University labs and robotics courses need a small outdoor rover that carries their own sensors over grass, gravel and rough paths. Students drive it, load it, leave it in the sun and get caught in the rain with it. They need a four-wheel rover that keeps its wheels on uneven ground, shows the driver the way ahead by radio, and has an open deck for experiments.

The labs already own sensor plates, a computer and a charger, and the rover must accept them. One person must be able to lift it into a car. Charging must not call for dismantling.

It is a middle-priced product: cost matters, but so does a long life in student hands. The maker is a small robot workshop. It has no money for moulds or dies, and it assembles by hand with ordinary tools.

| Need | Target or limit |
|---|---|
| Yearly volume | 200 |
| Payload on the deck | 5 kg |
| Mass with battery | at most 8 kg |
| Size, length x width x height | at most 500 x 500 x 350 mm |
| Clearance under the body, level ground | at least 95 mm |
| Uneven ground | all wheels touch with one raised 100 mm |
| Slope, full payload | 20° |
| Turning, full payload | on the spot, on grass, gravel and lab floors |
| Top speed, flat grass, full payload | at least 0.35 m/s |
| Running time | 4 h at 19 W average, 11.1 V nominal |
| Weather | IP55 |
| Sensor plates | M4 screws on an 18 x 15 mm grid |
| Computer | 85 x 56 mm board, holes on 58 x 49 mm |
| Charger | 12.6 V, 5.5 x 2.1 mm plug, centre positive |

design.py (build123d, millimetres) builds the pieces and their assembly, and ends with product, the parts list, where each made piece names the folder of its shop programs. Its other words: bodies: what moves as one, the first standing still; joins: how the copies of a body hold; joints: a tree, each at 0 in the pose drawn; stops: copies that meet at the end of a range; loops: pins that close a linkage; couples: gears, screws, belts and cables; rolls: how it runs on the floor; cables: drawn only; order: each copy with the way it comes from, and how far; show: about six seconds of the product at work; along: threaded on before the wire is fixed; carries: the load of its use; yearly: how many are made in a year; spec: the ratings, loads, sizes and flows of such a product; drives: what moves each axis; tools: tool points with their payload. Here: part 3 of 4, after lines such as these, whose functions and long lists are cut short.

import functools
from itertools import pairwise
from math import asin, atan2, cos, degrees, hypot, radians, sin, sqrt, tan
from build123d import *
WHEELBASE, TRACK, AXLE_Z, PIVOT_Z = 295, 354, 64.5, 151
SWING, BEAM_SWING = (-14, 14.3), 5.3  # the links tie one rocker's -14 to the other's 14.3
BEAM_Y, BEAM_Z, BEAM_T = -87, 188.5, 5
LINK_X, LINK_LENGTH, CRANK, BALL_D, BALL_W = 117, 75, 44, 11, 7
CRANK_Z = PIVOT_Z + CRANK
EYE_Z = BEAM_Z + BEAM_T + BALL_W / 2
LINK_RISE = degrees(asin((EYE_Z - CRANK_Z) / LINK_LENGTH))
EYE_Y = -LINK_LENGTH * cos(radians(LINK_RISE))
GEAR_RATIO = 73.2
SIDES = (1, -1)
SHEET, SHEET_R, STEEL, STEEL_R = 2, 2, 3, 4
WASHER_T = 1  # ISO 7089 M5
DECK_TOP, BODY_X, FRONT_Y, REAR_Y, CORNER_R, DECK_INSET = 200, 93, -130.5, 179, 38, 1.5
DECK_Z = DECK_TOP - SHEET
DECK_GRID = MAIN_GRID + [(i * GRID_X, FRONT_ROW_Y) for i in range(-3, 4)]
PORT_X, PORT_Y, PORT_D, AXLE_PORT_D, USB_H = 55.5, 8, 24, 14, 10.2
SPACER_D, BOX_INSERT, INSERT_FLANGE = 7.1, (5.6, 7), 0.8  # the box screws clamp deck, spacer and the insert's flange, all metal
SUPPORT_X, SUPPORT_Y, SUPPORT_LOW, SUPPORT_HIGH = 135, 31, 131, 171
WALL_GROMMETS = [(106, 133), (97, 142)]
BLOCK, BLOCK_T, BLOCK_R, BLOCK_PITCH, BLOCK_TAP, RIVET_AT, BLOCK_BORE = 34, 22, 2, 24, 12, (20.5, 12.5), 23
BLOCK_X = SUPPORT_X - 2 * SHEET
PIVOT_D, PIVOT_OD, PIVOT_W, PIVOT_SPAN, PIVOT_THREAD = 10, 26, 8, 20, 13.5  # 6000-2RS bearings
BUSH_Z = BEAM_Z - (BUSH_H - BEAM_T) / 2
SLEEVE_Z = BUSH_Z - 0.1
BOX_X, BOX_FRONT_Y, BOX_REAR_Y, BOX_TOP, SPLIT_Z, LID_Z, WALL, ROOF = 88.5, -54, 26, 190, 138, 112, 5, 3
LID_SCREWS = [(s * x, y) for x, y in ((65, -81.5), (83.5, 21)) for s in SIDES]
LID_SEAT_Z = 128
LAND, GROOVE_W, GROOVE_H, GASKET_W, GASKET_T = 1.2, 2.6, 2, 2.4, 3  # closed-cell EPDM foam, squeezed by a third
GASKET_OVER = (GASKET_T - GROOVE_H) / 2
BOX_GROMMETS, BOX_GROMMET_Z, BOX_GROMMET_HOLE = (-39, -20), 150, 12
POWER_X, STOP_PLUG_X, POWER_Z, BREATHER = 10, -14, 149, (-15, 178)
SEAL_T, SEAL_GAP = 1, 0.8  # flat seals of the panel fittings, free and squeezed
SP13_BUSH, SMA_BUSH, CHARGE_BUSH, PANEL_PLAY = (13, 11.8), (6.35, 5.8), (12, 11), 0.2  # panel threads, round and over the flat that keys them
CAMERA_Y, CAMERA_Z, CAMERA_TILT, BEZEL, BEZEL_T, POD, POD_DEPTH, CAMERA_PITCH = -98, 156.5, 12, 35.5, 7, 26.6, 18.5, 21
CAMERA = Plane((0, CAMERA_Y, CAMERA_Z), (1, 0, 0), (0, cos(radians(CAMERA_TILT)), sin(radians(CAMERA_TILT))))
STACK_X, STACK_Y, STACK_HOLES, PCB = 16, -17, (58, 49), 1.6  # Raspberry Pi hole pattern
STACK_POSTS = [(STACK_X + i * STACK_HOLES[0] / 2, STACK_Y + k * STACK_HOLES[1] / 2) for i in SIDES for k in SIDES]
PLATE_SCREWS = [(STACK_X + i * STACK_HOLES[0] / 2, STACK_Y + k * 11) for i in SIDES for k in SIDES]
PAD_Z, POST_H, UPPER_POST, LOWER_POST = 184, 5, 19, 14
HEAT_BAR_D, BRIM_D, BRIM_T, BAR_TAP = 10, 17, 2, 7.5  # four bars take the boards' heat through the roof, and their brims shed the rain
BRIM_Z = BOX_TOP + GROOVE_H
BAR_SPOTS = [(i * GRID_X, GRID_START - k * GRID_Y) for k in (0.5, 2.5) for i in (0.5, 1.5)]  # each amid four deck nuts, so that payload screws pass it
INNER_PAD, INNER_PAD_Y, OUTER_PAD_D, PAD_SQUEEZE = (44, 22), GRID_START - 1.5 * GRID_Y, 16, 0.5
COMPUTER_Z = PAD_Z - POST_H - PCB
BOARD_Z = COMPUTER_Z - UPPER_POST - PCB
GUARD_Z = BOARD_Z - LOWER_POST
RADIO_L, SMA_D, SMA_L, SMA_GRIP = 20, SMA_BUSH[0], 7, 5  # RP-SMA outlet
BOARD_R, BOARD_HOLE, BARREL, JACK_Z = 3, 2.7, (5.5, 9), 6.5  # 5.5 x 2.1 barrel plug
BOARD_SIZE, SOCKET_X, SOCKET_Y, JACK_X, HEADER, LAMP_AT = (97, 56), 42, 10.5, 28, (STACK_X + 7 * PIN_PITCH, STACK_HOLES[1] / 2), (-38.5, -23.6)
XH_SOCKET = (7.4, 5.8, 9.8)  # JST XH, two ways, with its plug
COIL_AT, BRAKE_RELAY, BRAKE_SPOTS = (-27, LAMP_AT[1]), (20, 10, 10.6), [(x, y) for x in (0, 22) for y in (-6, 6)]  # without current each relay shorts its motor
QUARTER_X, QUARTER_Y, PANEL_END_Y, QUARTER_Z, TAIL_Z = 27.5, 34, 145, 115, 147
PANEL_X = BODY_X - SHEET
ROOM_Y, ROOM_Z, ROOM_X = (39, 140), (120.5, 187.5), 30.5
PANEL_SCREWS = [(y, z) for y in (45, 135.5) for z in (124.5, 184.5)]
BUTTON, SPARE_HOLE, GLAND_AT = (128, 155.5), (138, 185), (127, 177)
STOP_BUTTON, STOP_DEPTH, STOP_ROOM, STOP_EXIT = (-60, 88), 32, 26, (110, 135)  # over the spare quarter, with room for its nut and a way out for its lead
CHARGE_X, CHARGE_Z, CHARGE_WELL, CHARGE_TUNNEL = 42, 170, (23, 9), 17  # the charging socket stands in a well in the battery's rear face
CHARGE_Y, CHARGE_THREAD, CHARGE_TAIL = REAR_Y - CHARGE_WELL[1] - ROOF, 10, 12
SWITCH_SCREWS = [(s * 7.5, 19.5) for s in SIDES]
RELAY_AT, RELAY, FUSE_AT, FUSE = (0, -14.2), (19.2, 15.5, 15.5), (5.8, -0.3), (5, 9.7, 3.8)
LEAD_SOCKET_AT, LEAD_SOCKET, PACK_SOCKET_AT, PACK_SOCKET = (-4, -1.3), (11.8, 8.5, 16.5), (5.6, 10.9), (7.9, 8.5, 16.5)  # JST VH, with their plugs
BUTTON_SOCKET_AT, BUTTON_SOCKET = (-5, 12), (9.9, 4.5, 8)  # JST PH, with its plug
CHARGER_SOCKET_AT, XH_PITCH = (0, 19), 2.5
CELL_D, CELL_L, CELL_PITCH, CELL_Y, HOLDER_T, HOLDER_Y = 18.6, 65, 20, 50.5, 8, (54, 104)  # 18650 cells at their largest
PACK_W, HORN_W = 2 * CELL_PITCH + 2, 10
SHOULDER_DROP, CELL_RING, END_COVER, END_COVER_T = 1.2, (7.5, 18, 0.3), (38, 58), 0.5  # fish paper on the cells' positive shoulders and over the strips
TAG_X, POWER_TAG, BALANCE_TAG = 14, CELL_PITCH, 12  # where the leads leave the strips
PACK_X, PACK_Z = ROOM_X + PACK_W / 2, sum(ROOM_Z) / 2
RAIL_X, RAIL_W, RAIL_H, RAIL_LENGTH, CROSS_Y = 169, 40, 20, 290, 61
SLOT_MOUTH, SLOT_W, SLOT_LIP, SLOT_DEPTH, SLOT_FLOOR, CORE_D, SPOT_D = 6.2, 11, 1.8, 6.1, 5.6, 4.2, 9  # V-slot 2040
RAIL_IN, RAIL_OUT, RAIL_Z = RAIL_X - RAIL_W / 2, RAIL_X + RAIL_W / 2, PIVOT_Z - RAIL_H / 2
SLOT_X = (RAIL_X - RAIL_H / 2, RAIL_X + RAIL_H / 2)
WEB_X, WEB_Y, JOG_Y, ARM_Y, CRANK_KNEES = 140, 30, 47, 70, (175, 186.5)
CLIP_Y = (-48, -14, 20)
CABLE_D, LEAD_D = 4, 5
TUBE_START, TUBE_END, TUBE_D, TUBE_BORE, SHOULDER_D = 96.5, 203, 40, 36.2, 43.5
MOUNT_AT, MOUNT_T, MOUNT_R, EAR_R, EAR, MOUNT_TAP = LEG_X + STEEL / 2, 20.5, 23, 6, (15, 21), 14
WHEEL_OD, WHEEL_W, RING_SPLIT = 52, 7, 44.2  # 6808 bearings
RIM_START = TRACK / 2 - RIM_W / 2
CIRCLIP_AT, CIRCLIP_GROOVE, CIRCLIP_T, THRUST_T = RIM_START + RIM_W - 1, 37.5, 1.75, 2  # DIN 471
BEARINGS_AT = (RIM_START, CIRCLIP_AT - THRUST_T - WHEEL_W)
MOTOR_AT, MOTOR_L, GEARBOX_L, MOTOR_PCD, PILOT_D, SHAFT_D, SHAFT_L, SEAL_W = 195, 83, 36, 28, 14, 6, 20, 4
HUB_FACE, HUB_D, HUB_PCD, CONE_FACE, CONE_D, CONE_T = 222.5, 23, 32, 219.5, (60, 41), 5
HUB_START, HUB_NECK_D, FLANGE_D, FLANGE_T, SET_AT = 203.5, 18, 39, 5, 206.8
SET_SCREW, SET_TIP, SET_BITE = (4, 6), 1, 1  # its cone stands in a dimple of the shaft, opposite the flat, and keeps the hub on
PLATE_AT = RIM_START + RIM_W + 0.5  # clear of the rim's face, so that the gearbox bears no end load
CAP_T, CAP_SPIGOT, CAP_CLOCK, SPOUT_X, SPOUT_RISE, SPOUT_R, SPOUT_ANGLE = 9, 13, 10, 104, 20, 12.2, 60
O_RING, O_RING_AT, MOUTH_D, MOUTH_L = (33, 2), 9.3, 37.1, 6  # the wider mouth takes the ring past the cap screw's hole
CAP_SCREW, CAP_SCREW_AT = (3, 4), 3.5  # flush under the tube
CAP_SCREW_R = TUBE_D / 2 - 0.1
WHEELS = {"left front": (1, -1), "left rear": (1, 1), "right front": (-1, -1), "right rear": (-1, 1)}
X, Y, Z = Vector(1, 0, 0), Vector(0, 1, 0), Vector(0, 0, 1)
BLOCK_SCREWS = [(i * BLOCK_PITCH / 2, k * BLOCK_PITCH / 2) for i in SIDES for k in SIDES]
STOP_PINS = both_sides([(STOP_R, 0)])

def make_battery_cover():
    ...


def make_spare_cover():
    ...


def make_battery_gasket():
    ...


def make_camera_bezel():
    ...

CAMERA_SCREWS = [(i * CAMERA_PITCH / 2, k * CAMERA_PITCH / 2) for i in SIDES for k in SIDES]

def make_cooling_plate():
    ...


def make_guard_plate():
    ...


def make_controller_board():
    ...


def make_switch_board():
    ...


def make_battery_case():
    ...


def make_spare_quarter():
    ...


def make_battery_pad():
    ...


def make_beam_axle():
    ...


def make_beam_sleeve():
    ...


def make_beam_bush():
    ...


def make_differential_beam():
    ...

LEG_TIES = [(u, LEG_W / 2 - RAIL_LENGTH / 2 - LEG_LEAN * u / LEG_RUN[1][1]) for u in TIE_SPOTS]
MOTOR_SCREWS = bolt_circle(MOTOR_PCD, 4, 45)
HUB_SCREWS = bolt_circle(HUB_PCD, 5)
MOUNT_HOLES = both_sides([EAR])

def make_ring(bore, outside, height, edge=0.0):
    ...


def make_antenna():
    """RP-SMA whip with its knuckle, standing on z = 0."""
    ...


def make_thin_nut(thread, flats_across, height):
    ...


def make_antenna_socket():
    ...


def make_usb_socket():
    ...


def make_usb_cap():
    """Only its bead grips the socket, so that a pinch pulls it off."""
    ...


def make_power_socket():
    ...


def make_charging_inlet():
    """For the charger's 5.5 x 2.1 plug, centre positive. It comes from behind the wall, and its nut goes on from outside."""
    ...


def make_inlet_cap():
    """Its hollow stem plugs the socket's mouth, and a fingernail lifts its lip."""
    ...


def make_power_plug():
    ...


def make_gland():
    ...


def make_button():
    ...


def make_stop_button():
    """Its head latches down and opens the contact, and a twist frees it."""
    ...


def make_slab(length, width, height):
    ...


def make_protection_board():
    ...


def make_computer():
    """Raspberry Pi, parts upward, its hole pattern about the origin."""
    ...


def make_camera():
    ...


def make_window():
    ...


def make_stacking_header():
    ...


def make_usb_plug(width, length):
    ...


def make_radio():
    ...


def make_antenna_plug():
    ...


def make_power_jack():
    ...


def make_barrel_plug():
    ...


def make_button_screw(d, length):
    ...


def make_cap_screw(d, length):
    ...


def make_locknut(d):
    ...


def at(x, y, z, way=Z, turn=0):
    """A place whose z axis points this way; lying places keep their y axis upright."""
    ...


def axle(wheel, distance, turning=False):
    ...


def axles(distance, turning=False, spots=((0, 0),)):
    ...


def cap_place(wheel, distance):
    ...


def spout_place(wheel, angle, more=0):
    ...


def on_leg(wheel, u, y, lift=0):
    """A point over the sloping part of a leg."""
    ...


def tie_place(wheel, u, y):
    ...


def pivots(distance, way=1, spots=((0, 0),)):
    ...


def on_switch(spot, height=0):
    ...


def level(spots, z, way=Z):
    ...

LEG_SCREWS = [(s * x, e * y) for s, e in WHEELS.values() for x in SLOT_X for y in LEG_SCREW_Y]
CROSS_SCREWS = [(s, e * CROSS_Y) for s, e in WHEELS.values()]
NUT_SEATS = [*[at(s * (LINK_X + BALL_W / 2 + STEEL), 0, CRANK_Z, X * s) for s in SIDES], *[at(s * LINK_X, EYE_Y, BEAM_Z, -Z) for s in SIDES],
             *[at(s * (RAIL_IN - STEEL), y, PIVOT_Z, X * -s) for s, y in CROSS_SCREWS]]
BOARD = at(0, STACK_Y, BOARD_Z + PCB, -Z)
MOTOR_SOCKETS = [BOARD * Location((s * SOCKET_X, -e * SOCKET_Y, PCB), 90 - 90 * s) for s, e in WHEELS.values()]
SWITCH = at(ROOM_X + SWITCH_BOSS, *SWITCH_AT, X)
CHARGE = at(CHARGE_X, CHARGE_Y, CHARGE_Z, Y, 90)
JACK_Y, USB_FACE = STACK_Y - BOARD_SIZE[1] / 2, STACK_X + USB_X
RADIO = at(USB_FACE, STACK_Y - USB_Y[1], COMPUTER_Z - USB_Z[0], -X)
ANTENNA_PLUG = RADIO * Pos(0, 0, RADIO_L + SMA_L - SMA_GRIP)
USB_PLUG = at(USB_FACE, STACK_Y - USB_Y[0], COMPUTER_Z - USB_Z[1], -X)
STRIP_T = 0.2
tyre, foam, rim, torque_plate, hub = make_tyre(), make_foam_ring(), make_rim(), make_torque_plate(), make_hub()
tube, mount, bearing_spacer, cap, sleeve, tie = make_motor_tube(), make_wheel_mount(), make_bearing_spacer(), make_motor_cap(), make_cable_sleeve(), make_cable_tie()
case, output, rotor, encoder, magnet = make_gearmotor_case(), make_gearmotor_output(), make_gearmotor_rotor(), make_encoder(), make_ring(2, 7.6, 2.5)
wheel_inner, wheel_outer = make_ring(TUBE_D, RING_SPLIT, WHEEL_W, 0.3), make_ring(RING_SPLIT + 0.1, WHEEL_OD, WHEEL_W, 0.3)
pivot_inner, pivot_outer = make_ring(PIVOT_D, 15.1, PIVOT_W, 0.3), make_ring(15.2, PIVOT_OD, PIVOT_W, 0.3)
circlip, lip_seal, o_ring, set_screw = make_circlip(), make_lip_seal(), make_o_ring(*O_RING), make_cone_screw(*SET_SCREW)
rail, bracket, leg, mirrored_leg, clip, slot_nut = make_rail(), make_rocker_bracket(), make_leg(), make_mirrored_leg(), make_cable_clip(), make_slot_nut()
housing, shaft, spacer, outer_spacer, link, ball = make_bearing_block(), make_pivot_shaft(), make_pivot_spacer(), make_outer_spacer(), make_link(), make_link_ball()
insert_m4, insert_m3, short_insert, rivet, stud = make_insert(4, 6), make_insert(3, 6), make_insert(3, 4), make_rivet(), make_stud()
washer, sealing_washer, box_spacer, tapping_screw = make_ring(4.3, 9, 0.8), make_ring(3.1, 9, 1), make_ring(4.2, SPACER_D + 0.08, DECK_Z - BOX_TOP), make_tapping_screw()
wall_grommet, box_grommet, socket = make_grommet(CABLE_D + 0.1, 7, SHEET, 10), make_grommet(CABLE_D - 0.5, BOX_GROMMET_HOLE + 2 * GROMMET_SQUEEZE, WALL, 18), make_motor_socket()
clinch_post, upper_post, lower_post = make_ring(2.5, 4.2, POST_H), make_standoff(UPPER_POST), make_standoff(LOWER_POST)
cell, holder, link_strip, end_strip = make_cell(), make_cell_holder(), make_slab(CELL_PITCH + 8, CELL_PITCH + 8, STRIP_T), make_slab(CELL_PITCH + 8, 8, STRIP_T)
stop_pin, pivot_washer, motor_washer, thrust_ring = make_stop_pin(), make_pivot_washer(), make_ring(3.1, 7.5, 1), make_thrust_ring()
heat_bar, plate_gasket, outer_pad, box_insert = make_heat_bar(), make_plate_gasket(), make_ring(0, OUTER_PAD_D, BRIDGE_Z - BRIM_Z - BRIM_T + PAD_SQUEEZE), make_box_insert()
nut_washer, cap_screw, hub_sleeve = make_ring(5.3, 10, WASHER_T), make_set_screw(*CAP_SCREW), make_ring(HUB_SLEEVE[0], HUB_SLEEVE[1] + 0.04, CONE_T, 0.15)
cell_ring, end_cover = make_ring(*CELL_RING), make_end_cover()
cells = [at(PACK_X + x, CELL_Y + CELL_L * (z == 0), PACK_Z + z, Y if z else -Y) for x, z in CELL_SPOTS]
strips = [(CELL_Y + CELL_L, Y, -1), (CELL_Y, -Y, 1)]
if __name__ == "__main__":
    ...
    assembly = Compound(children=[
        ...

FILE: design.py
        *[place * insert_m3 for place in level(LID_SCREWS, SPLIT_Z, -Z) + [at(PANEL_X, y, z, X) for y, z in PANEL_SCREWS]],  # Insert M3
        *[place * make_button_screw(3, 16) for place in level(LID_SCREWS, LID_SEAT_Z, -Z)],  # Lid screw
        *[at(s * (BOX_X - WALL), y, BOX_GROMMET_Z, X * s) * box_grommet for s in SIDES for y in BOX_GROMMETS],  # Box grommet
        *[at(s * x, SUPPORT_Y - SHEET, z, Y) * wall_grommet for s in SIDES for x, z in WALL_GROMMETS],  # Support grommet
        CAMERA.location * make_camera_bezel(),  # Camera bezel-1
        CAMERA.offset(0.1).location * make_window(),  # Camera window-1
        CAMERA.offset(POD_DEPTH).location * make_camera(),  # Camera-1
        *[CAMERA.offset(POD_DEPTH + PCB).location * Pos(*spot) * tapping_screw for spot in CAMERA_SCREWS],  # Camera screw
        *[place * short_insert for place in level(PLATE_SCREWS, PAD_Z, -Z)],  # Plate insert
        *[place * plate_gasket for place in level(BAR_SPOTS, BOX_TOP - GASKET_OVER)],  # Plate gasket
        Location((0, 0, PAD_Z - SHEET)) * make_cooling_plate(),  # Cooling plate-1
        *[place * make_button_screw(3, 6) for place in level(PLATE_SCREWS, PAD_Z - SHEET, -Z)],  # Plate screw
        *[place * clinch_post for place in level(STACK_POSTS, PAD_Z, -Z)],  # Clinch standoff
        at(STACK_X, INNER_PAD_Y, PAD_Z - SHEET, -Z) * make_slab(*INNER_PAD, POST_H - SHEET + PAD_SQUEEZE),  # Thermal pad-1
        *[place * heat_bar for place in level(BAR_SPOTS, PAD_Z)],  # Heat bar
        *[place * make_button_screw(3, 8) for place in level(BAR_SPOTS, PAD_Z - SHEET, -Z)],  # Bar screw
        *[place * outer_pad for place in level(BAR_SPOTS, BRIM_Z + BRIM_T)],  # Outer pad
        at(STACK_X, STACK_Y, COMPUTER_Z + PCB, -Z) * make_computer(),  # Computer-1
        *[place * upper_post for place in level(STACK_POSTS, COMPUTER_Z, -Z)],  # Upper standoff
        BOARD * make_controller_board(),  # Controller board-1
        Location((HEADER[0], STACK_Y + HEADER[1], BOARD_Z + PCB)) * make_stacking_header(),  # Stacking header-1
        *[place * socket for place in MOTOR_SOCKETS],  # Motor socket
        BOARD * Pos(*LAMP_AT, PCB) * make_slab(*XH_SOCKET),  # Lamp socket-1
        BOARD * Pos(*COIL_AT, PCB) * make_slab(*XH_SOCKET),  # Coil socket-1
        *[BOARD * Pos(*spot, PCB) * make_slab(*BRAKE_RELAY) for spot in BRAKE_SPOTS],  # Brake relay
        at(JACK_X, JACK_Y, BOARD_Z, -Z, 180) * make_power_jack(),  # Power jack-1
        at(JACK_X, JACK_Y, BOARD_Z - JACK_Z, -Y) * make_barrel_plug(),  # Barrel plug-1
        *[place * lower_post for place in level(STACK_POSTS, BOARD_Z, -Z)],  # Lower standoff
        Location((0, 0, GUARD_Z - SHEET)) * make_guard_plate(),  # Guard plate-1
        *[place * make_button_screw(2.5, 6) for place in level(STACK_POSTS, GUARD_Z - SHEET, -Z)],  # Guard screw
        RADIO * make_radio(),  # Radio-1
        ANTENNA_PLUG * make_antenna_plug(),  # Antenna plug-1
        USB_PLUG * make_usb_plug(15, 18),  # USB plug-1
        Location((-PORT_X, PORT_Y, BOX_TOP - ROOF - SEAL_GAP)) * make_antenna_socket(),  # Antenna socket-1
        at(-PORT_X, PORT_Y, BOX_TOP - ROOF, -Z) * make_ring(6.35, 9, SEAL_T),  # Antenna seal-1
        Location((-PORT_X, PORT_Y, BOX_TOP)) * make_thin_nut(6.35, 8, 2),  # Antenna nut-1
        Location((-PORT_X, PORT_Y, BOX_TOP + 2.5)) * make_antenna(),  # Antenna-1
        Location((PORT_X, PORT_Y, BOX_TOP + SEAL_GAP)) * make_usb_socket(),  # USB socket-1
        *[place * make_ring(16, 19, SEAL_T) for place in (at(PORT_X, PORT_Y, BOX_TOP), at(BODY_X, *BUTTON, X))],  # Panel seal
        Location((PORT_X, PORT_Y, BOX_TOP - ROOF - 2.5)) * make_thin_nut(16, 19, 2.5),  # USB nut-1
        Location((PORT_X, PORT_Y, BOX_TOP + 5.5)) * make_usb_cap(),  # USB cap-1
        at(POWER_X, BOX_REAR_Y + SEAL_GAP, POWER_Z, Y) * make_power_socket(),  # Power socket-1
        at(POWER_X, BOX_REAR_Y, POWER_Z, Y) * make_ring(13, 19, SEAL_T),  # Power seal-1
        at(POWER_X, BOX_REAR_Y - WALL, POWER_Z, -Y) * make_thin_nut(13, 17, 3),  # Power nut-1
        at(POWER_X, BOX_REAR_Y + SEAL_GAP + 4, POWER_Z, Y) * make_power_plug(),  # Power plug-1
        at(STOP_PLUG_X, BOX_REAR_Y + SEAL_GAP, POWER_Z, Y) * make_power_socket(),  # Stop socket-1
        at(STOP_PLUG_X, BOX_REAR_Y, POWER_Z, Y) * make_ring(13, 19, SEAL_T),  # Power seal-2
        at(STOP_PLUG_X, BOX_REAR_Y - WALL, POWER_Z, -Y) * make_thin_nut(13, 17, 3),  # Power nut-2
        at(STOP_PLUG_X, BOX_REAR_Y + SEAL_GAP + 4, POWER_Z, Y) * make_power_plug(),  # Stop plug-1
        Location((0, 0, 0)) * make_battery_case(),  # Battery case-1
        Location((0, 0, 0)) * make_battery_cover(),  # Battery cover-1
        Plane.YZ.offset(PANEL_X - GROOVE_H - GASKET_OVER).location * make_battery_gasket(),  # Battery gasket-1
        *[at(BODY_X, y, z, X) * sealing_washer for y, z in PANEL_SCREWS],  # Sealing washer
        *[at(BODY_X + 1, y, z, X) * make_cap_screw(3, 8) for y, z in PANEL_SCREWS],  # Panel screw
        at(BODY_X + SEAL_GAP, *BUTTON, X) * make_button(),  # Power button-1
        at(PANEL_X, *BUTTON, -X) * make_thin_nut(16, 19, 2.5),  # Button nut-1
        *[at(PACK_X, y, PACK_Z, Y) * holder for y in HOLDER_Y],  # Cell holder
        *[place * cell for place in cells],  # Cell
        *[place * Pos(0, 0, CELL_L - SHOULDER_DROP) * cell_ring for place in cells],  # Insulator ring
        *[at(PACK_X, y, PACK_Z + k * CELL_PITCH / 2, way) * link_strip for y, way, k in strips],  # Link strip
        *[at(PACK_X, y, PACK_Z - k * CELL_PITCH, way) * end_strip for y, way, k in strips],  # End strip
        *[at(PACK_X, y, PACK_Z, way, 90 - 90 * k) * Pos(0, 0, STRIP_T) * end_cover for y, way, k in strips],  # End cover
        at(ROOM_X + PACK_W, (sum(HOLDER_Y) + HOLDER_T) / 2, PACK_Z, X) * make_protection_board(),  # Protection board-1
        at(PANEL_X, (sum(HOLDER_Y) + HOLDER_T) / 2, PACK_Z, -X) * make_battery_pad(),  # Battery pad-1
        SWITCH * make_switch_board(),  # Switch board-1
        *[on_switch(spot) * tapping_screw for spot in SWITCH_SCREWS],  # Board screw
        on_switch(RELAY_AT) * make_slab(*RELAY),  # Relay-1
        on_switch(FUSE_AT) * make_slab(*FUSE),  # Pack fuse-1
        on_switch(PACK_SOCKET_AT) * make_slab(*PACK_SOCKET),  # Pack socket-1
        on_switch(LEAD_SOCKET_AT) * make_slab(*LEAD_SOCKET),  # Lead socket-1
        on_switch(BUTTON_SOCKET_AT) * make_slab(*BUTTON_SOCKET),  # Button socket-1
        on_switch(CHARGER_SOCKET_AT) * make_slab(*XH_SOCKET),  # Charger socket-1
        CHARGE * Pos(0, 0, -SEAL_GAP) * make_charging_inlet(),  # Charging inlet-1
        CHARGE * Pos(0, 0, -SEAL_T) * make_ring(12, 15, SEAL_T),  # Inlet seal-1
        CHARGE * Pos(0, 0, ROOF) * make_thin_nut(CHARGE_BUSH[0], 14, 2.5),  # Inlet nut-1
        CHARGE * Pos(0, 0, CHARGE_THREAD - SEAL_GAP) * make_inlet_cap(),  # Inlet cap-1
        at(QUARTER_X - SEAL_GAP, *GLAND_AT, -X) * make_gland(),  # Battery gland-1
        at(QUARTER_X, *GLAND_AT, -X) * make_ring(12, 15, SEAL_T),  # Gland seal-1
        at(ROOM_X, *GLAND_AT, X) * make_thin_nut(12, 17, 4),  # Gland nut-1
        Location((0, 0, 0)) * make_spare_quarter(),  # Spare quarter-1
        Location((0, 0, 0)) * make_spare_cover(),  # Spare cover-1
        at(*STOP_BUTTON, DECK_TOP) * make_ring(16, 19, SEAL_T),  # Panel seal-3
        at(*STOP_BUTTON, DECK_TOP + SEAL_GAP) * make_stop_button(),  # Stop button-1
        at(*STOP_BUTTON, DECK_Z, -Z) * make_thin_nut(16, 19, 2.5),  # Button nut-2
        *[place * housing for place in pivots(BLOCK_X - BLOCK_T)],  # Bearing block
        *[place * make_button_screw(4, 12) for place in pivots(SUPPORT_X, 1, BLOCK_SCREWS)],  # Block screw
        *[place * pivot_outer for x in (BLOCK_X - PIVOT_W, BLOCK_X - PIVOT_SPAN) for place in pivots(x)],  # Pivot outer ring
        *[place * pivot_inner for x in (BLOCK_X - PIVOT_W, BLOCK_X - PIVOT_SPAN) for place in pivots(x)],  # Pivot inner ring
        *[place * spacer for place in pivots(BLOCK_X - PIVOT_SPAN + PIVOT_W)],  # Pivot spacer
        *[place * outer_spacer for place in pivots(BLOCK_X - PIVOT_SPAN + PIVOT_W)],  # Outer spacer
        *[place * shaft for place in pivots(WEB_X)],  # Pivot shaft
        *[place * pivot_washer for place in pivots(WEB_X + STEEL)],  # Pivot washer
        *[place * make_button_screw(5, 12) for place in pivots(WEB_X + 2 * STEEL)],  # Pivot screw
        *[place * make_locknut(PIVOT_D) for place in pivots(BLOCK_X - PIVOT_SPAN, -1)],  # Pivot nut
        *[place * stop_pin for place in pivots(WEB_X, -1, STOP_PINS)],  # Stop pin
        *[place * make_locknut(4) for place in pivots(WEB_X + STEEL, 1, STOP_PINS)],  # Locknut M4
        Location((0, BEAM_Y, BEAM_Z)) * make_differential_beam(),  # Differential beam-1
        Location((0, BEAM_Y, BUSH_Z)) * make_beam_bush(),  # Beam bush-1
        Location((0, BEAM_Y, SLEEVE_Z)) * make_beam_sleeve(),  # Beam sleeve-1
        Location((0, BEAM_Y, DECK_Z), 60) * make_beam_axle(),  # Beam axle-1
        Location((0, BEAM_Y, SLEEVE_Z - 1.2)) * make_ring(5.3, 15, 1.2),  # Large washer-1
        *[Location((s * LINK_X, 0, CRANK_Z), (-LINK_RISE, 0, 0)) * link for s in SIDES],  # Link
        *[at(s * LINK_X, 0, CRANK_Z, X * s) * ball for s in SIDES],  # Link ball
        *[at(s * LINK_X, EYE_Y, EYE_Z) * ball for s in SIDES],  # Link ball
        *[at(s * (LINK_X - BALL_W / 2), 0, CRANK_Z, X * -s) * make_button_screw(5, 18) for s in SIDES],  # Link screw
        *[at(s * LINK_X, EYE_Y, EYE_Z + BALL_W / 2) * make_button_screw(5, 20) for s in SIDES],  # Beam end screw
        *[place * nut_washer for place in NUT_SEATS],  # Nut washer
        *[place * Pos(0, 0, WASHER_T) * make_locknut(5) for place in NUT_SEATS],  # Locknut M5
        at(0, BEAM_Y, SLEEVE_Z - 1.2, -Z) * make_locknut(5),  # Locknut M5-9
        *[Location((0, 0, PIVOT_Z), 90 - 90 * s) * bracket for s in SIDES],  # Rocker bracket
        *[Location((s * RAIL_X, 0, PIVOT_Z), 90 - 90 * s) * rail for s in SIDES],  # Rail
        *[at(s * (RAIL_OUT - SLOT_DEPTH), y, PIVOT_Z, X * s) * make_cap_screw(5, 45) for s, y in CROSS_SCREWS],  # Rail screw
        *[Location((s * SLOT_X[0], y, RAIL_Z)) * clip for s in SIDES for y in CLIP_Y],  # Cable clip
        *[Rot(0, 0, turn) * leg for turn in (0, 180)],  # Leg
        *[Rot(0, 0, turn) * mirrored_leg for turn in (180, 0)],  # Mirrored leg
        *[place * slot_nut for place in level(LEG_SCREWS, RAIL_Z + SLOT_LIP)],  # Slot nut
        *[place * make_button_screw(5, 8) for place in level(LEG_SCREWS, RAIL_Z - STEEL, -Z)],  # Leg screw
        *[tie_place(wheel, u, y) * tie for wheel in WHEELS for u, y in LEG_TIES],  # Cable tie
        *[place * mount for place in axles(MOUNT_AT)],  # Wheel mount
        *[place * Rot(180, 0, 0) * make_cap_screw(5, 12) for place in axles(MOUNT_AT - STEEL, False, MOUNT_HOLES)],  # Mount screw
        *[place * tube for place in axles(TUBE_START)],  # Motor tube
        *[place * case for place in axles(MOTOR_AT)],  # Gearmotor case
        *[place * motor_washer for place in axles(TUBE_END, False, MOTOR_SCREWS)],  # Motor washer
        *[place * make_button_screw(3, 14) for place in axles(TUBE_END + 1, False, MOTOR_SCREWS)],  # Motor screw
        *[place * output for place in axles(MOTOR_AT, True)],  # Gearmotor output
        *[place * rotor for place in axles(MOTOR_AT)],  # Gearmotor rotor
        *[cap_place(wheel, MOTOR_AT - MOTOR_L) * encoder for wheel in WHEELS],  # Encoder
        *[place * magnet for place in axles(MOTOR_AT - MOTOR_L - 5.5)],  # Encoder magnet
        *[cap_place(wheel, TUBE_START) * cap for wheel in WHEELS],  # Motor cap
        *[place * Pos(0, -CAP_SCREW_R) * Rot(90, 0, 0) * cap_screw for place in axles(TUBE_START + CAP_SCREW_AT)],  # Cap screw
        *[place * o_ring for place in axles(TUBE_START + O_RING_AT)],  # Cap O-ring
        *[spout_place(wheel, SPOUT_ANGLE) * sleeve for wheel in WHEELS],  # Cable sleeve
        *[place * lip_seal for place in axles(TUBE_END - SEAL_W)],  # Lip seal
        *[place * wheel_inner for x in BEARINGS_AT for place in axles(x)],  # Wheel inner ring
        *[place * wheel_outer for x in BEARINGS_AT for place in axles(x)],  # Wheel outer ring
        *[place * bearing_spacer for place in axles(BEARINGS_AT[0] + WHEEL_W)],  # Bearing spacer
        *[place * thrust_ring for place in axles(CIRCLIP_AT - THRUST_T)],  # Thrust ring
        *[place * circlip for place in axles(CIRCLIP_AT)],  # Circlip
        *[place * rim for place in axles(RIM_START, True)],  # Rim
        *[at(s * TRACK / 2, e * WHEELBASE / 2, AXLE_Z, X) * foam for s, e in WHEELS.values()],  # Foam ring
        *[at(s * TRACK / 2, e * WHEELBASE / 2, AXLE_Z, X) * tyre for s, e in WHEELS.values()],  # Tyre
        *[place * hub for place in axles(HUB_START, True)],  # Hub
        *[place * Rot(0, -90, 0) * Pos(0, 0, SHAFT_D / 2 - SET_BITE + SET_SCREW[1]) * set_screw for place in axles(SET_AT, True)],  # Set screw
        *[place * torque_plate for place in axles(PLATE_AT, True)],  # Torque plate
        *[place * hub_sleeve for place in axles(CONE_FACE - CONE_T, True, HUB_SCREWS)],  # Hub sleeve
        *[place * make_button_screw(4, 10) for place in axles(CONE_FACE, True, HUB_SCREWS)],  # Hub screw
    ])


def names(piece, *numbers):
    return [f"{piece}-{n}" for n in numbers]


def share(piece, count, k):
    """The k-th set of so many copies."""
    return names(piece, *range(count * (k - 1) + 1, count * k + 1))


def put(copies, way=None, travel=30, **more):
    step = {"put": [copies] if isinstance(copies, str) else copies, **more}
    return step if way is None else {**step, "from": list(way), "travel": travel}


def group(name, way, travel, *steps, **more):
    return [{"group": name, "steps": list(steps)}, put("@" + name, way, travel, **more)]


def thread(male, d, pitch, start, end, spot=(0, 0)):
    return {"male": male, "d": d, "pitch": pitch, "from": [*spot, start], "to": [*spot, end]}


def made(piece, material, finish, **more):
    return {piece: {"folder": piece.lower().replace(" ", "_"), "material": material, "finish": finish, **more}}


def bought(piece, name, finish=None, material=None, grams=None, **more):
    return {piece: {key: value for key, value in {"bought": name, "finish": finish, "material": material, "grams": grams, **more}.items() if value is not None}}


ALU_SHEET, ALU_BAR, INOX, INOX_BAR, BRONZE = "aluminium 5052-H32", "aluminium 6061-T6", "stainless steel 304", "stainless steel 303", "phosphor bronze"
GREY_PAINT, GREY, BLACK_PAINT, BLACK, RUBBER, BRIGHT = "#dcdcde paint", "#dcdcde plastic", "#1c1c1e paint", "#1c1c1e plastic", "black rubber", "stainless steel"
GEARMOTOR = "DC motor 12 V with planetary gearbox 73.2:1, 1 N m at 40 rpm and 0.9 A, 1.4 N m at 1.25 A, 36 mm"
ROD_END = "plastic double rod end for M5, 75 between centres, eyes at right angles"
WHEEL_BEARING, PIVOT_BEARING = "ball bearing 6808-2RS 40x52x7", "ball bearing 6000-2RS 10x26x8"
# Liquid threadlocker cracks ASA, so hub, set and cap screws come with a dry nylon patch
FASTENERS = {
    "Rivet": "RIVET 3x4", "Clinch nut": "CLINCH M4", "Tie stud": "STUD M3x10", "Locknut M3": "ISO10511 M3", "Locknut M4": "ISO10511 M4", "Locknut M5": "ISO7040 M5",
    "Bottom screw": "ISO7380 M4x6", "Deck screw": "ISO7380 M4x8", "Block screw": "ISO7380 M4x12", "Box screw": "ISO7380 M4x16",
    "Motor screw": "ISO7380 M3x14", "Lid screw": "ISO7380 M3x16", "Plate screw": "ISO7380 M3x6", "Guard screw": "ISO7380 M2.5x6", "Panel screw": "ISO4762 M3x8",
    "Leg screw": "ISO7380 M5x8", "Link screw": "ISO7380 M5x18", "Beam end screw": "ISO7380 M5x20", "Mount screw": "ISO4762 M5x12", "Rail screw": "ISO4762 M5x45",
    "Hub screw": "ISO7380 M4x10 with nylon patch", "Camera screw": "TAPPING 2.2x6.5", "Cover washer": "ISO7089 M4", "Pivot nut": "ISO7040 M10",
    "Cap screw": "ISO4026 M3x4 with nylon patch", "Bar screw": "ISO7380 M3x8", "Board screw": "TAPPING 2.2x6.5", "Nut washer": "ISO7089 M5",
    "Pivot screw": "ISO7380 M5x12"}
PIECES = [
    *[made(piece, ALU_SHEET, GREY_PAINT) for piece in ("Frame bridge", "Left support", "Right support", "Deck", "Rear beam", "Rear tie", "Bottom plate", "Battery cover",
                                                       "Spare cover", "Guard plate")],
    made("Cooling plate", ALU_SHEET, "aluminium"), made("Differential beam", ALU_SHEET, BLACK_PAINT), made("Rail", "aluminium 6063-T6", "black anodised"),
    *[made(piece, INOX, BLACK_PAINT) for piece in ("Rocker bracket", "Leg", "Mirrored leg")],
    # The nose and the quarters' corners are drawn solid; their infill leaves them lighter
    *[made(piece, "ASA", GREY) for piece in ("Nose", "Electronics box", "Box lid", "Battery case", "Spare quarter")],
    *[made(piece, "ASA", BLACK) for piece in ("Camera bezel", "Cell holder", "Rim", "Torque plate", "Motor cap")], made("Cable clip", "ASA", BLACK, flexible=True),
    *[made(piece, "foam", "dark grey foam") for piece in ("Lid gasket", "Plate gasket", "Battery gasket", "Battery pad")], made("End cover", "card", "dark green card"),
    made("Controller board", "FR4", "black plastic"), made("Switch board", "FR4", "green plastic"), made("Pivot washer", INOX, BRIGHT),
    *[made(piece, ALU_BAR, "aluminium") for piece in ("Bearing block", "Pivot spacer", "Outer spacer", "Wheel mount", "Motor tube", "Bearing spacer", "Thrust ring", "Heat bar")],
    *[made(piece, INOX_BAR, BRIGHT) for piece in ("Hub", "Pivot shaft", "Stop pin", "Beam axle", "Beam sleeve")],
    made("Beam bush", BRONZE, "bronze"),
    *[bought(piece, name, BRIGHT) for piece, name in FASTENERS.items()],
    bought("Insert M4", "INSERT M4x6"), bought("Insert M3", "INSERT M3x6"), bought("Plate insert", "INSERT M3x4"),
    bought("Deck stud", "STUD M3x10", GREY_PAINT), bought("Clinch standoff", "STANDOFF M2.5x5", "aluminium"),
    bought("Box insert", "flanged heat-set insert M4 x 7", "brass", "brass C360", 0.8, threads=[thread(False, 4, 0.7, 0, -BOX_INSERT[1])]),
    bought("Box spacer", "self-clinching spacer with knurled head, unthreaded, 4.2 x 8, for a 7.1 mm hole", BRIGHT, INOX, 1.7),
    bought("Breather", "self-adhesive vent, 10 mm, IP67: a breathing membrane on a polyester carrier", "white plastic", "PET", 0.1),
    bought("Cell", "lithium-ion cell 18650 in a sleeved steel can, 3.7 V 3.5 Ah", "nickel", "steel DC01", 47),
    bought("Deck nut", "self-clinching press-in nut M4 with knurled shank, for a 7 mm hole", BRIGHT, INOX, 0.9, threads=[thread(False, 4, 0.7, 1.5, -SHEET)]),
    bought("Slot nut", "T-slot nut M5, slot 6", BRIGHT, INOX, 2.2, threads=[thread(False, 5, 0.8, -1, 3.3)]),
    bought("Large washer", "large washer ISO 7093 5.3 x 15 x 1.2", BRIGHT, INOX, 1.5), bought("Sealing washer", "bonded sealing washer M3, 9 mm", "#8a8a88 steel", INOX, 0.3),
    bought("Motor washer", "bonded sealing washer M3, 7.5 mm", "#8a8a88 steel", INOX, 0.2),
    *[bought(piece, f"hexagon standoff M2.5 x {length}, male-female", "brass", "brass C360", 2, threads=[thread(True, 2.5, 0.45, 0, -5), thread(False, 2.5, 0.45, length, length - 6)])
      for piece, length in (("Upper standoff", UPPER_POST), ("Lower standoff", LOWER_POST))],

    bought("Tyre", "lugged model truck tyre 129 x 70", "#232325 rubber", "rubber NR", 160), bought("Foam ring", "foam tyre insert 115 x 40", "light grey foam", "foam", 12),
    bought("Gearmotor case", GEARMOTOR, "zinc steel", "mild steel S235", 160, threads=[thread(False, 3, 0.5, 0, -6, spot) for spot in MOTOR_SCREWS]),
    bought("Gearmotor output", GEARMOTOR, "steel", "steel C45", 50), bought("Gearmotor rotor", GEARMOTOR, "copper", "steel C45", 40),
    bought("Encoder", "magnetic encoder board, 12 counts, 5 V, with motor terminals and 6-way plug", "green plastic", "FR4", 3),
    bought("Encoder magnet", "six-pole encoder magnet 7.6 x 2", "dark grey plastic", "PA6", 0.4),
    bought("Wheel inner ring", WHEEL_BEARING, "steel", "bearing steel 100Cr6", 12), bought("Wheel outer ring", WHEEL_BEARING, "steel", "bearing steel 100Cr6", 21),
    bought("Pivot inner ring", PIVOT_BEARING, "steel", "bearing steel 100Cr6", 6), bought("Pivot outer ring", PIVOT_BEARING, "steel", "bearing steel 100Cr6", 13),
    bought("Set screw", "cone-point set screw ISO 4027 M4 x 6 with nylon patch", BRIGHT, INOX, 0.4, threads=[thread(True, 4, 0.7, 0, (SET_SCREW[0] - SET_TIP) / 2 - SET_SCREW[1])]),
    bought("Hub sleeve", "split compression limiter for M4, 4.3 x 5.6 x 5", BRIGHT, INOX, 0.4),
    bought("Circlip", "circlip DIN 471 40x1.75", "blackened steel", "spring steel", 6, flexible=True),
    bought("Lip seal", "radial shaft seal 6x14x4", RUBBER, "rubber NBR", 0.8), bought("Cap O-ring", "ORING 33x2", RUBBER),
    bought("Cable sleeve", "adhesive-lined heat-shrink sleeve 9/3 x 15", RUBBER, "TPE", 0.4), bought("Cable tie", "cable tie 2.5 mm", BLACK, "PA6", 0.2, flexible=True),
    bought("Link", ROD_END, BLACK, "PA6-GF30", 7), bought("Link ball", ROD_END, "#d8d2b8 plastic", "acetal (POM)", 0.6),
    *[bought(piece, f"flat EPDM sealing ring {size} x 1", RUBBER, "rubber EPDM", 0.1)
      for piece, size in (("Antenna seal", "6.35 x 9"), ("Panel seal", "16 x 19"), ("Power seal", "13 x 19"), ("Gland seal", "12 x 15"), ("Inlet seal", "12 x 15"))],
    bought("Box grommet", "sealing grommet for a 12 mm hole and 4 mm cable", "light grey rubber", "rubber EPDM", 1.3),
    bought("Support grommet", "grommet for a 7 mm hole and 4 mm cable", RUBBER, "rubber EPDM", 0.3),
    bought("Camera", "camera module 5 MP, 170 degree M12 lens, 3.3 V", "#3a3a3e plastic", "FR4", 12), bought("Camera window", "cover glass 30.5 x 30.5 x 1.5", "clear", "glass", 3.4),
    bought("Computer", "Raspberry Pi single-board computer 4 GB, 5 V 5 W", "green plastic", "FR4", 47), bought("Thermal pad", "thermal gap pad 44 x 22 x 3.5", "blue rubber", "silicone", 8),
    bought("Outer pad", "round thermal gap pad 16 x 2.5", "blue rubber", "silicone", 1.2),
    bought("Stacking header", "raised socket strip 2 x 6, 2.54 mm, 16.1 mm tall, 5 A a contact", BLACK, "PBT-GF30", 2),
    bought("Radio", "mini USB Wi-Fi adapter 5 V 1 W with RP-SMA outlet", BLACK, "ABS", 7, threads=[thread(True, SMA_D, 0.706, RADIO_L, RADIO_L + SMA_L)]),
    bought("Antenna plug", "angled RP-SMA cable plug", "brass", "brass C360", 4, threads=[thread(False, SMA_D, 0.706, 0, SMA_GRIP)]),
    bought("USB plug", "moulded USB type A cable plug", BLACK, "PVC", 4),
    bought("Motor socket", "JST XH 6-way side-entry socket with keyed plug, 3 A", "blue plastic", "PA6", 1.5),
    bought("Power jack", "barrel jack PJ-063AH 5.5 x 2.1, 8 A", BLACK, "PBT-GF30", 3), bought("Barrel plug", "angled barrel plug 5.5 x 2.1, 8 A", BLACK, "PVC", 3),
    bought("Antenna", "2.4 GHz whip antenna, RP-SMA", BLACK, "PC", 9, threads=[thread(False, 6.35, 0.706, 0, 6)]),
    bought("Antenna socket", "RP-SMA bulkhead socket with flat and hexagon flange", "brass", "brass C360", 4, threads=[thread(True, 6.35, 0.706, 0, 11)]),
    bought("Antenna nut", "panel nut 1/4-36", "brass", "brass C360", 0.5, threads=[thread(False, 6.35, 0.706, 0, 2)]),
    bought("USB socket", "sealed USB-C panel socket", BLACK, "PA6", 7, threads=[thread(True, 16, 1, 0, -6.5)]),
    bought("USB cap", "push-on cap with a sealing bead", "#232838 rubber", "TPE", 2),
    bought("USB nut", "panel nut M16 x 1, nylon", BLACK, "PA6", 0.4, threads=[thread(False, 16, 1, 0, 2.5)]),
    bought("Power socket", "SP13 sealed 3-pin panel socket, 13 A", BLACK, "PA6", 6, threads=[thread(True, 13, 1, 0, -9), thread(True, 13, 1, 2, 11)]),
    bought("Power plug", "SP13 sealed 3-pin cable plug, 13 A", "#27449a plastic", "PA6", 12, threads=[thread(False, 13, 1, 0, 7)]),
    bought("Power nut", "panel nut M13 x 1, nylon", BLACK, "PA6", 0.4, threads=[thread(False, 13, 1, 0, 3)]),
    bought("Stop socket", "SP13 sealed 2-pin panel socket, 13 A", BLACK, "PA6", 6, threads=[thread(True, 13, 1, 0, -9), thread(True, 13, 1, 2, 11)]),
    bought("Stop plug", "SP13 sealed 2-pin cable plug, 13 A", BLACK, "PA6", 12, threads=[thread(False, 13, 1, 0, 7)]),
    bought("Stop button", "latching stop button 16 mm with red 29 mm head, opening contact, IP65, and potted 4 mm lead", "red plastic", "PA6", 25, threads=[thread(True, 16, 1, 0, -20)]),
    bought("Charging inlet", "sealed panel jack 5.5 x 2.1 for rear mounting, 12.6 V 5 A, IP67", BLACK, "PBT-GF30", 5, threads=[thread(True, CHARGE_BUSH[0], 1, 0, CHARGE_THREAD)]),
    bought("Inlet nut", "panel nut M12 x 1, nylon", BLACK, "PA6", 0.3, threads=[thread(False, CHARGE_BUSH[0], 1, 0, 2.5)]),
    bought("Inlet cap", "push-in cap with a sealing bead, for a 5.5 mm jack", RUBBER, "TPE", 0.7),
    bought("Power button", "latching push button 16 mm with green ring lamp for 3 to 6 V, contact 12 V 2 A, IP67", BRIGHT, INOX, 16, threads=[thread(True, 16, 1, 0, -20)]),
    bought("Button nut", "panel nut M16 x 1, steel", BRIGHT, INOX, 2, threads=[thread(False, 16, 1, 0, 2.5)]),
    bought("Battery gland", "GLAND M12", BLACK), bought("Gland nut", "gland locknut M12 x 1.5, nylon", BLACK, "PA6", 0.6, threads=[thread(False, 12, 1.5, 0, 4)]),
    bought("Link strip", "nickel-plated steel strip 28 x 28 x 0.2", "nickel", "steel DC01", 1.2), bought("End strip", "nickel-plated steel strip 28 x 8 x 0.2", "nickel", "steel DC01", 0.4),
    bought("Insulator ring", "self-adhesive fish-paper ring for 18650 cells, 7.5 x 18 x 0.3", "dark green card", "card", 0.1),
    bought("Protection board", "3S lithium-ion protection board (BMS) 11.1 V 8 A with thermistor", "green plastic", "FR4", 14),
    bought("Pack fuse", "NANO2 fuse 8 A in its surface-mount holder", "white plastic", "PA6", 0.6), bought("Relay", "board relay SRD, 12 V coil, 15 A contact", "blue plastic", "PBT-GF30", 9),
    bought("Brake relay", "board relay, 12 V 0.2 W coil, 5 A changeover contact", BLACK, "PBT-GF30", 4),
    *[bought(piece, f"JST {series} top-entry socket with keyed plug, {amps} A", "white plastic", "PA6", grams)
      for piece, series, amps, grams in (("Pack socket", "VH 2-way", 10, 1.5), ("Lead socket", "VH 3-way", 10, 2), ("Button socket", "PH 4-way", 2, 0.5),
                                         ("Lamp socket", "XH 2-way", 3, 0.5), ("Coil socket", "XH 2-way", 3, 0.5), ("Charger socket", "XH 2-way", 3, 0.5))]]

LEGS = dict(zip(WHEELS, ("Leg-1", "Mirrored leg-1", "Mirrored leg-2", "Leg-2")))
ROCKERS = {1: "left rocker", -1: "right rocker"}
bodies, joins, joints, loops, couples, drives, cables, rocker_steps = {"body": []}, [], [], [], [], [], [], []

for k, s in enumerate(SIDES, 1):
    rocker, rod, out, inward = ROCKERS[s], ROCKERS[s].replace("rocker", "link"), X * s, X * -s
    one = lambda piece, more=0: f"{piece}-{k + more}"
    bodies[rocker] = [*map(one, ("Rocker bracket", "Rail", "Pivot shaft", "Pivot washer", "Pivot screw", "Pivot spacer", "Pivot inner ring", "Pivot nut", "Link ball", "Link screw",
                                 "Locknut M5", "Nut washer")),
                      one("Pivot inner ring", 2), *share("Rail screw", 2, k), *share("Locknut M5", 2, k + 2), *share("Nut washer", 2, k + 2), *share("Cable clip", 3, k),
                      *share("Stop pin", 2, k), *share("Locknut M4", 2, k)]
    bodies[rod] = [one("Link")]
    joints += [{"name": rocker, "type": "hinge", "on": "body", "moves": rocker, "at": [s * BLOCK_X, 0, PIVOT_Z], "axis": [1, 0, 0], "range": list(SWING),
                "holds_by": "load", "lifted": True},
               {"name": rod, "type": "ball", "on": rocker, "moves": rod, "at": [s * LINK_X, 0, CRANK_Z], "axis": [1, 0, 0], "range": {"tilt": [-5, 5], "lean": [-5, 5], "turn": [-18, 18]}}]
    loops += [{"between": [rod, "beam"], "type": "ball", "at": [s * LINK_X, EYE_Y, EYE_Z], "axis": [0, 0, 1]}]
    joins += [[one(f"Pivot {ring} ring", n), one(seat), "press"] for ring, seat in (("outer", "Bearing block"), ("inner", "Pivot shaft")) for n in (0, 2)]
    joins += [[clip, one("Rail"), "snap"] for clip in share("Cable clip", 3, k)]
    steps = [put(one("Rail"))]
    for n, (wheel, (side, e)) in enumerate(WHEELS.items(), 1):
        if side != s:
            continue
        its = lambda piece, more=0: f"{piece}-{n + more}"
        turning, motor = wheel + " wheel", wheel + " rotor"
        centre = [s * TRACK / 2, e * WHEELBASE / 2, AXLE_Z]
        bodies[rocker] += [LEGS[wheel], *map(its, ("Wheel mount", "Motor tube", "Gearmotor case", "Encoder", "Motor cap", "Cap screw", "Cap O-ring", "Cable sleeve", "Lip seal", "Wheel inner ring",
                                                   "Bearing spacer", "Thrust ring", "Circlip")), its("Wheel inner ring", 4), *share("Slot nut", 4, n), *share("Leg screw", 4, n),
                           *share("Cable tie", 2, n), *share("Mount screw", 2, n), *share("Motor washer", 4, n), *share("Motor screw", 4, n)]
        bodies[turning] = [*map(its, ("Rim", "Tyre", "Foam ring", "Hub", "Set screw", "Torque plate", "Gearmotor output", "Wheel outer ring")), its("Wheel outer ring", 4),
                           *share("Hub sleeve", 5, n), *share("Hub screw", 5, n)]
        bodies[motor] = [its("Gearmotor rotor"), its("Encoder magnet")]
        joints += [{"name": name, "type": "hinge", "on": rocker, "moves": name, "at": centre, "axis": [1, 0, 0]} for name in (turning, motor)]
        couples += [{"follows": motor, "drive": turning, "ratio": GEAR_RATIO, "between": [its("Gearmotor rotor"), its("Gearmotor output")], "unit": True}]
        drives += [{"joint": turning, "by": [its("Gearmotor case"), its("Gearmotor output")], "rated": 1, "peak": 1.4, "speed": 366}]  # top speed, with little load; at the rated torque it is 240
        joins += [[its("Wheel mount"), its("Motor tube"), "press"], [its("Lip seal"), its("Motor tube"), "press"], [its("Tyre"), its("Rim"), "glue"],
                  [its("Cable sleeve"), its("Motor cap"), "crimp"],  # shrunk on by heat, with adhesive inside
                  [its("Encoder"), its("Gearmotor case"), "solder"], [its("Encoder magnet"), its("Gearmotor rotor"), "press"],
                  *[[its("Wheel outer ring", m), its("Rim"), "glue"] for m in (0, 4)],  # toughened acrylic, cured on a mandrel that keeps both bearings in line
                  *[[limiter, its("Torque plate"), "press"] for limiter in share("Hub sleeve", 5, n)],
                  *[[strap, LEGS[wheel], "tie"] for strap in share("Cable tie", 2, n)]]
        steps += [put(share("Slot nut", 4, n), Y * e, 45), put(LEGS[wheel], -Z), put(share("Leg screw", 4, n), -Z, 15), *group(
            wheel + " drive", -Z, 70, put(its("Motor tube")), put(its("Wheel mount"), inward, 45),
            *group(wheel + " motor", inward, 125, put([its("Gearmotor case"), its("Gearmotor output"), its("Gearmotor rotor")]), put(its("Encoder"), inward), put(its("Encoder magnet"), inward)),
            put(share("Motor washer", 4, n), out), put(share("Motor screw", 4, n), out), put(its("Lip seal"), out), put(its("Hub"), out),
            put(its("Set screw"), (axle(wheel, 0, True) * Pos(-1, 0, 0)).position - axle(wheel, 0).position, 20),
            *group(wheel + " tyre", out, 90, put(its("Rim")), put([its("Wheel inner ring"), its("Wheel outer ring")], inward), put(its("Bearing spacer"), out, 45),
                   put([its("Wheel inner ring", 4), its("Wheel outer ring", 4)], out), put(its("Foam ring"), out, 50), put(its("Tyre"), out, 80)),
            put(its("Thrust ring"), out), put(its("Circlip"), out),
            *group(wheel + " plate", out, 30, put(its("Torque plate")), put(share("Hub sleeve", 5, n), out, 10)), put(share("Hub screw", 5, n), out),
            *group(wheel + " cap", inward, 25, put(its("Motor cap")), put(its("Cap O-ring"), out),
                   put(its("Cable sleeve"), spout_place(wheel, SPOUT_ANGLE, 1).position - spout_place(wheel, SPOUT_ANGLE).position)),
            put(its("Cap screw"), -Z, 10)),
            put(share("Mount screw", 2, n), inward), put(share("Cable tie", 2, n), in_place="tied")]

        # The motor cable: out of the cap, up the leg, along the rail, and in a loop behind the pivot into the box
        in_cap = [(spout_place(wheel, a, more).position, spout_place(wheel, a, more + 1).position - spout_place(wheel, a, more).position)
                  for a, more in ((140, 0), (100, 0), (SPOUT_ANGLE, 0), (SPOUT_ANGLE, 14))]
        low, high = (on_leg(wheel, u, y, (STEEL + CABLE_D) / 2 + 0.1) for u, y in reversed(LEG_TIES))
        slot_z, (wall_x, wall_z), box_y = RAIL_Z + 4, WALL_GROMMETS[e > 0], BOX_GROMMETS[e > 0]
        on_rail = [((138.5, -110, 139), Y), ((151, -88, 137), (0.7, 1, 0)), ((SLOT_X[0], -73, 140), (0, 1, 0.4)), ((SLOT_X[0], -56, slot_z), Y), ((SLOT_X[0], 28, slot_z), Y),
                   ((SLOT_X[0], 44, 140), (0, 1, -0.45)), ((140, 68, 135), -X)] if e < 0 else [((138.5, 110, 139), -Y), ((136, 85, 143), (-0.6, -1, 0.2))]
        inside = [((wall_x, SUPPORT_Y + 8, wall_z), -Y), ((wall_x, SUPPORT_Y - 8, wall_z), -Y), ((104.5, -14, 135), (0, -1, 0.35)) if e < 0 else ((101, 0, 138), (0.25, -1, 0)),
                  ((BOX_X + 2, box_y, BOX_GROMMET_Z), -X), ((BOX_X - 8, box_y, BOX_GROMMET_Z), -X), ((SOCKET_X + 9, STACK_Y + e * SOCKET_Y, BOARD_Z - 3), -X)]
        hand = lambda points: [([s * p[0], p[1], p[2]], [s * Vector(way).X, Vector(way).Y, Vector(way).Z]) for p, way in points]
        cables += [{"d": CABLE_D, "finish": RUBBER, "through": [[rocker, list(p), list(way)] for p, way in [*in_cap, (low, high - low), (high, high - low), *hand(on_rail)]]
                    + [["body", p, way] for p, way in hand(inside)]}]
        # Its bare cores make one turn in the cap, so that the encoder's plug can be parted with the cap off
        in_tube = lambda *point: (cap_place(wheel, TUBE_START) * Pos(*point)).position
        coil = [((6, 2, 1), (0.6, -1, 0)), ((0, -9.5, 0), (-1, 0, -0.2)), ((-9.5, 0, -3), (0, 1, -0.1)), ((0, 8, SPOUT_X - TUBE_START), (0.2, 0, 1))]
        cores = [(in_cap[0][0], -in_cap[0][1]), *[(in_tube(*p), in_tube(*way) - in_tube(0, 0, 0)) for p, way in coil]]
        cables += [{"d": 2, "finish": "yellow plastic", "through": [[rocker, list(p), list(way)] for p, way in cores]}]
    rocker_steps += [*group(rocker + " frame", out, 80, *steps, put(share("Cable clip", 3, k), -Z)), put(share("Rail screw", 2, k), out, 55),
                     put(share("Nut washer", 2, k + 2), inward, 12), put(share("Locknut M5", 2, k + 2), inward, 12)]

bodies["beam"] = ["Differential beam-1", "Beam bush-1", *names("Link ball", 3, 4), *names("Beam end screw", 1, 2), *names("Locknut M5", 3, 4), *names("Nut washer", 3, 4)]
joints += [{"name": "beam", "type": "hinge", "on": "body", "moves": "beam", "at": [0, BEAM_Y, BEAM_Z], "axis": [0, 0, 1], "range": [-BEAM_SWING, BEAM_SWING]}]
bodies["port cap"] = ["USB cap-1"]
joints += [{"name": "port cap", "type": "slide", "on": "body", "moves": "port cap", "at": [PORT_X, PORT_Y, DECK_TOP], "axis": [0, 0, 1], "range": [0, 15], "loose": True}]
bodies["inlet cap"] = ["Inlet cap-1"]
joints += [{"name": "inlet cap", "type": "slide", "on": "body", "moves": "inlet cap", "at": [CHARGE_X, REAR_Y, CHARGE_Z], "axis": [0, 1, 0], "range": [0, 15], "loose": True}]


def pressed(copies, into):
    return [[copy, into, "press"] for copy in copies]


SWITCH_PARTS = ["Relay-1", "Pack fuse-1", "Pack socket-1", "Lead socket-1", "Button socket-1", "Charger socket-1"]
DECK_NUTS, CELLS, CELL_RINGS = share("Deck nut", len(DECK_GRID), 1), share("Cell", 6, 1), share("Insulator ring", 6, 1)
BARS = range(1, len(BAR_SPOTS) + 1)
joins += [
    *pressed(DECK_NUTS + share("Deck stud", 2, 1), "Deck-1"), *pressed(names("Clinch nut", 1, 2, 4, 5, 7, 8) + share("Box spacer", 4, 1), "Frame bridge-1"),
    *pressed(names("Clinch nut", 3, 6), "Rear tie-1"),
    *pressed(["Clinch nut-9"], "Left support-1"), *pressed(["Clinch nut-10"], "Right support-1"), *pressed(names("Clinch nut", 11, 12) + names("Tie stud", 1, 2), "Rear beam-1"),
    # The knurled inserts are melted in with a hot tip
    *pressed(share("Insert M4", 4, 1), "Nose-1"), *pressed(names("Insert M4", 5, 6), "Battery case-1"), *pressed(names("Insert M4", 7, 8), "Spare quarter-1"),
    *pressed(share("Box insert", 4, 1) + share("Insert M3", 4, 1) + share("Plate insert", 4, 1), "Electronics box-1"), *pressed(share("Insert M3", 4, 2), "Battery case-1"),
    *pressed(share("Clinch standoff", 4, 1), "Cooling plate-1"), ["Beam bush-1", "Differential beam-1", "press"],
    ["Camera window-1", "Camera bezel-1", "glue"], *[[copy, "Electronics box-1", "glue"] for copy in ("Camera bezel-1", "Breather-1")],
    ["Thermal pad-1", "Cooling plate-1", "glue"], *[[f"Outer pad-{n}", f"Heat bar-{n}", "glue"] for n in BARS],  # the pads cling by their own tack
    *[[copy, "Switch board-1", "solder"] for copy in SWITCH_PARTS],
    *[[copy, "Controller board-1", "solder"] for copy in ("Stacking header-1", "Power jack-1", "Lamp socket-1", "Coil socket-1", *share("Brake relay", 4, 1), *share("Motor socket", 4, 1))],
    *pressed(["Radio-1", "USB plug-1"], "Computer-1"), ["Barrel plug-1", "Power jack-1", "press"],  # plugs that their sockets' springs grip
    *[[cell, holder, "glue"] for cell in CELLS for holder in names("Cell holder", 1, 2)],
    *[[strip, f"Cell-{n}", "weld"] for strip, cells in (("Link strip-1", (1, 2, 3, 4)), ("Link strip-2", (3, 4, 5, 6)), ("End strip-1", (5, 6)), ("End strip-2", (1, 2))) for n in cells],
    *[[ring, cell, "glue"] for ring, cell in zip(CELL_RINGS, CELLS)], *[[f"End cover-{n}", f"{strip} strip-{n}", "glue"] for n in (1, 2) for strip in ("Link", "End")],
    ["Protection board-1", "Cell holder-1", "glue"], ["Battery pad-1", "Battery cover-1", "glue"]]


def wire(d, finish, *points):
    return {"d": d, "finish": finish, "through": [["body", list(p), list(way)] for p, way in points]}


# Supply rails
#   11.1 V, 8 A: six cells (3S2P, 7 Ah) > protection board > switch board (8 A fuse, relay) > battery lead > SP13 socket > barrel jack > 10 A fuse > blocking transistor > four H-bridges > brake relays.
#     Each bridge holds its motor to 1.25 A, which is 1.4 N m. Four of them, the fully loaded converter (2.6 A) and the brake relays' coils (0.1 A) take 7.7 A.
#     The coils branch off between fuse and blocking transistor, through the stop button, so that rolling motors can't hold them in. A clamp behind the transistor takes what braking returns.
#   5 V, 5 A: the controller's converter > stacking header > computer (camera, radio, USB socket), and the four encoders.
#   3.3 V, 0.3 A: the controller's regulator > microcontroller and inertial sensor.
#   12.6 V, 2 A: the charger > the inlet in the battery's rear face > switch board (3 A fuse, 8 A fuse) > protection board > cells.
#     It joins on the cells' side of the relay, so the pack charges in place with the rover switched off.
# Each wheel's cable carries two motor cores from its H-bridge and four encoder cores. The power button feeds the power relay's coil, so it cuts every drive.
# The button's lamp is fed by the controller through the lead's third core, and returns to the pack's minus. Contacts go into their plugs once a cable is threaded.
BMS_X, BMS_Y, BUTTON_BACK = ROOM_X + PACK_W + 0.8, (HOLDER_Y[0], HOLDER_Y[1] + HOLDER_T), BODY_X + SEAL_GAP - 26
RED, DARK, GREEN = "red plastic", "black plastic", "green plastic"
POWER_WIRE, CHARGE_WIRE, SIGNAL_WIRE = 1.8, 1.4, 0.8
PACK_PLUG, LEAD_PLUG, BUTTON_PLUG, CHARGER_PLUG = (on_switch(spot, size[2]).position for spot, size in (
    (PACK_SOCKET_AT, PACK_SOCKET), (LEAD_SOCKET_AT, LEAD_SOCKET), (BUTTON_SOCKET_AT, BUTTON_SOCKET), (CHARGER_SOCKET_AT, XH_SOCKET)))
GLAND_END, POWER_TAGS = Vector(ROOM_X + 5, *GLAND_AT), Vector(POWER_X, BOX_REAR_Y - 10, POWER_Z)
STOP_TAGS, STOP_BACK = Vector(STOP_PLUG_X, BOX_REAR_Y - 10, POWER_Z), Vector(*STOP_BUTTON, DECK_TOP + SEAL_GAP - STOP_DEPTH)
cables += [
    wire(POWER_WIRE, RED, ((PACK_X + TAG_X, CELL_Y + CELL_L + 1.1, PACK_Z + POWER_TAG), X), ((BMS_X + 2, BMS_Y[1] + 4, PACK_Z + POWER_TAG), (1, -0.3, 0)),
         ((BMS_X + 8, BMS_Y[1] - 3, PACK_Z + POWER_TAG), -Y), ((BMS_X + 2, BMS_Y[1] - 14, PACK_Z + 19), (-0.8, -1, -0.1))),
    wire(POWER_WIRE, DARK, ((PACK_X + TAG_X, CELL_Y - 1.1, PACK_Z - POWER_TAG), X), ((BMS_X + 2, BMS_Y[0] + 1, PACK_Z - 19), (0.3, 1, 0.1))),
    wire(SIGNAL_WIRE, "white plastic", ((PACK_X + TAG_X, CELL_Y + CELL_L + 0.6, PACK_Z - BALANCE_TAG), X), ((BMS_X + 2, BMS_Y[1], PACK_Z - BALANCE_TAG), (0.3, -1, 0))),
    wire(SIGNAL_WIRE, "white plastic", ((PACK_X + TAG_X, CELL_Y - 0.6, PACK_Z + BALANCE_TAG), X), ((BMS_X + 2, BMS_Y[0], PACK_Z + BALANCE_TAG), (0.3, 1, 0))),
    *[wire(CHARGE_WIRE, colour, ((CHARGE_X, CHARGE_Y - SEAL_GAP - CHARGE_TAIL, CHARGE_Z + s), -Y), ((CHARGE_X + 5, ROOM_Y[1] + 2, CHARGE_Z + s), (1, -1, -0.1)),
           ((55 + s, 134 - s, 167 + s), (0, -1, -0.5)), (CHARGER_PLUG - Y * s * XH_PITCH / 2, -X)) for colour, s in ((RED, 1), (DARK, -1))],
    *[wire(POWER_WIRE, colour, ((BMS_X, BMS_Y[1], PACK_Z + 15 + s * 2), Y), ((70, 124 + s, 171 + s), (-0.6, 1, 0)), ((62, PACK_PLUG.Y + s * 2, 165), (-0.3, 0, -1)), (PACK_PLUG + Y * s * 2, -X))
      for colour, s in ((RED, 1), (DARK, -1))],
    *[wire(d, colour, (GLAND_END + Y * k * 1.5, X), ((52, LEAD_PLUG.Y + k * 2.5, 173), (1, 0, -0.7)), ((61, LEAD_PLUG.Y + k * 3, 158), -Z), (LEAD_PLUG + Y * k * 4, -X))
      for d, colour, k in ((POWER_WIRE, RED, -1), (POWER_WIRE, DARK, 0), (SIGNAL_WIRE, GREEN, 1))],
    # The button's four cores lie in a loop, so that the cover comes off before their plug is pulled
    wire(2, "yellow plastic", ((BUTTON_BACK, BUTTON[0] + 3, BUTTON[1]), -X), ((60, 133, 146), -Z), ((60, 130, 134), (0, -0.4, -1)), ((69, 125, 125), X), ((78, 124, 125), X),
         ((87, 122, 134), Z), ((78, 119, 143), -X), ((66, 118.5, 147), (-1, 0, 0.6)), ((54, 121, BUTTON_PLUG.Z), (-1, 0.3, 0.2)), (BUTTON_PLUG, -X)),
    # The lead stays plugged in. With the spare quarter off and the stop plug pulled a hand reaches its coupling, and its loop lets the plug come out to that side
    wire(LEAD_D, RUBBER, (GLAND_END, -X), ((QUARTER_X - 22, *GLAND_AT), -X), ((-13, 145, 176), Y), ((-13, 164, 157), -Z), ((-10, 144, 135), -Y), ((1, 108, 140), (0.3, -1, 0.3)),
         ((POWER_X, BOX_REAR_Y + SEAL_GAP + 48, POWER_Z), -Y)),
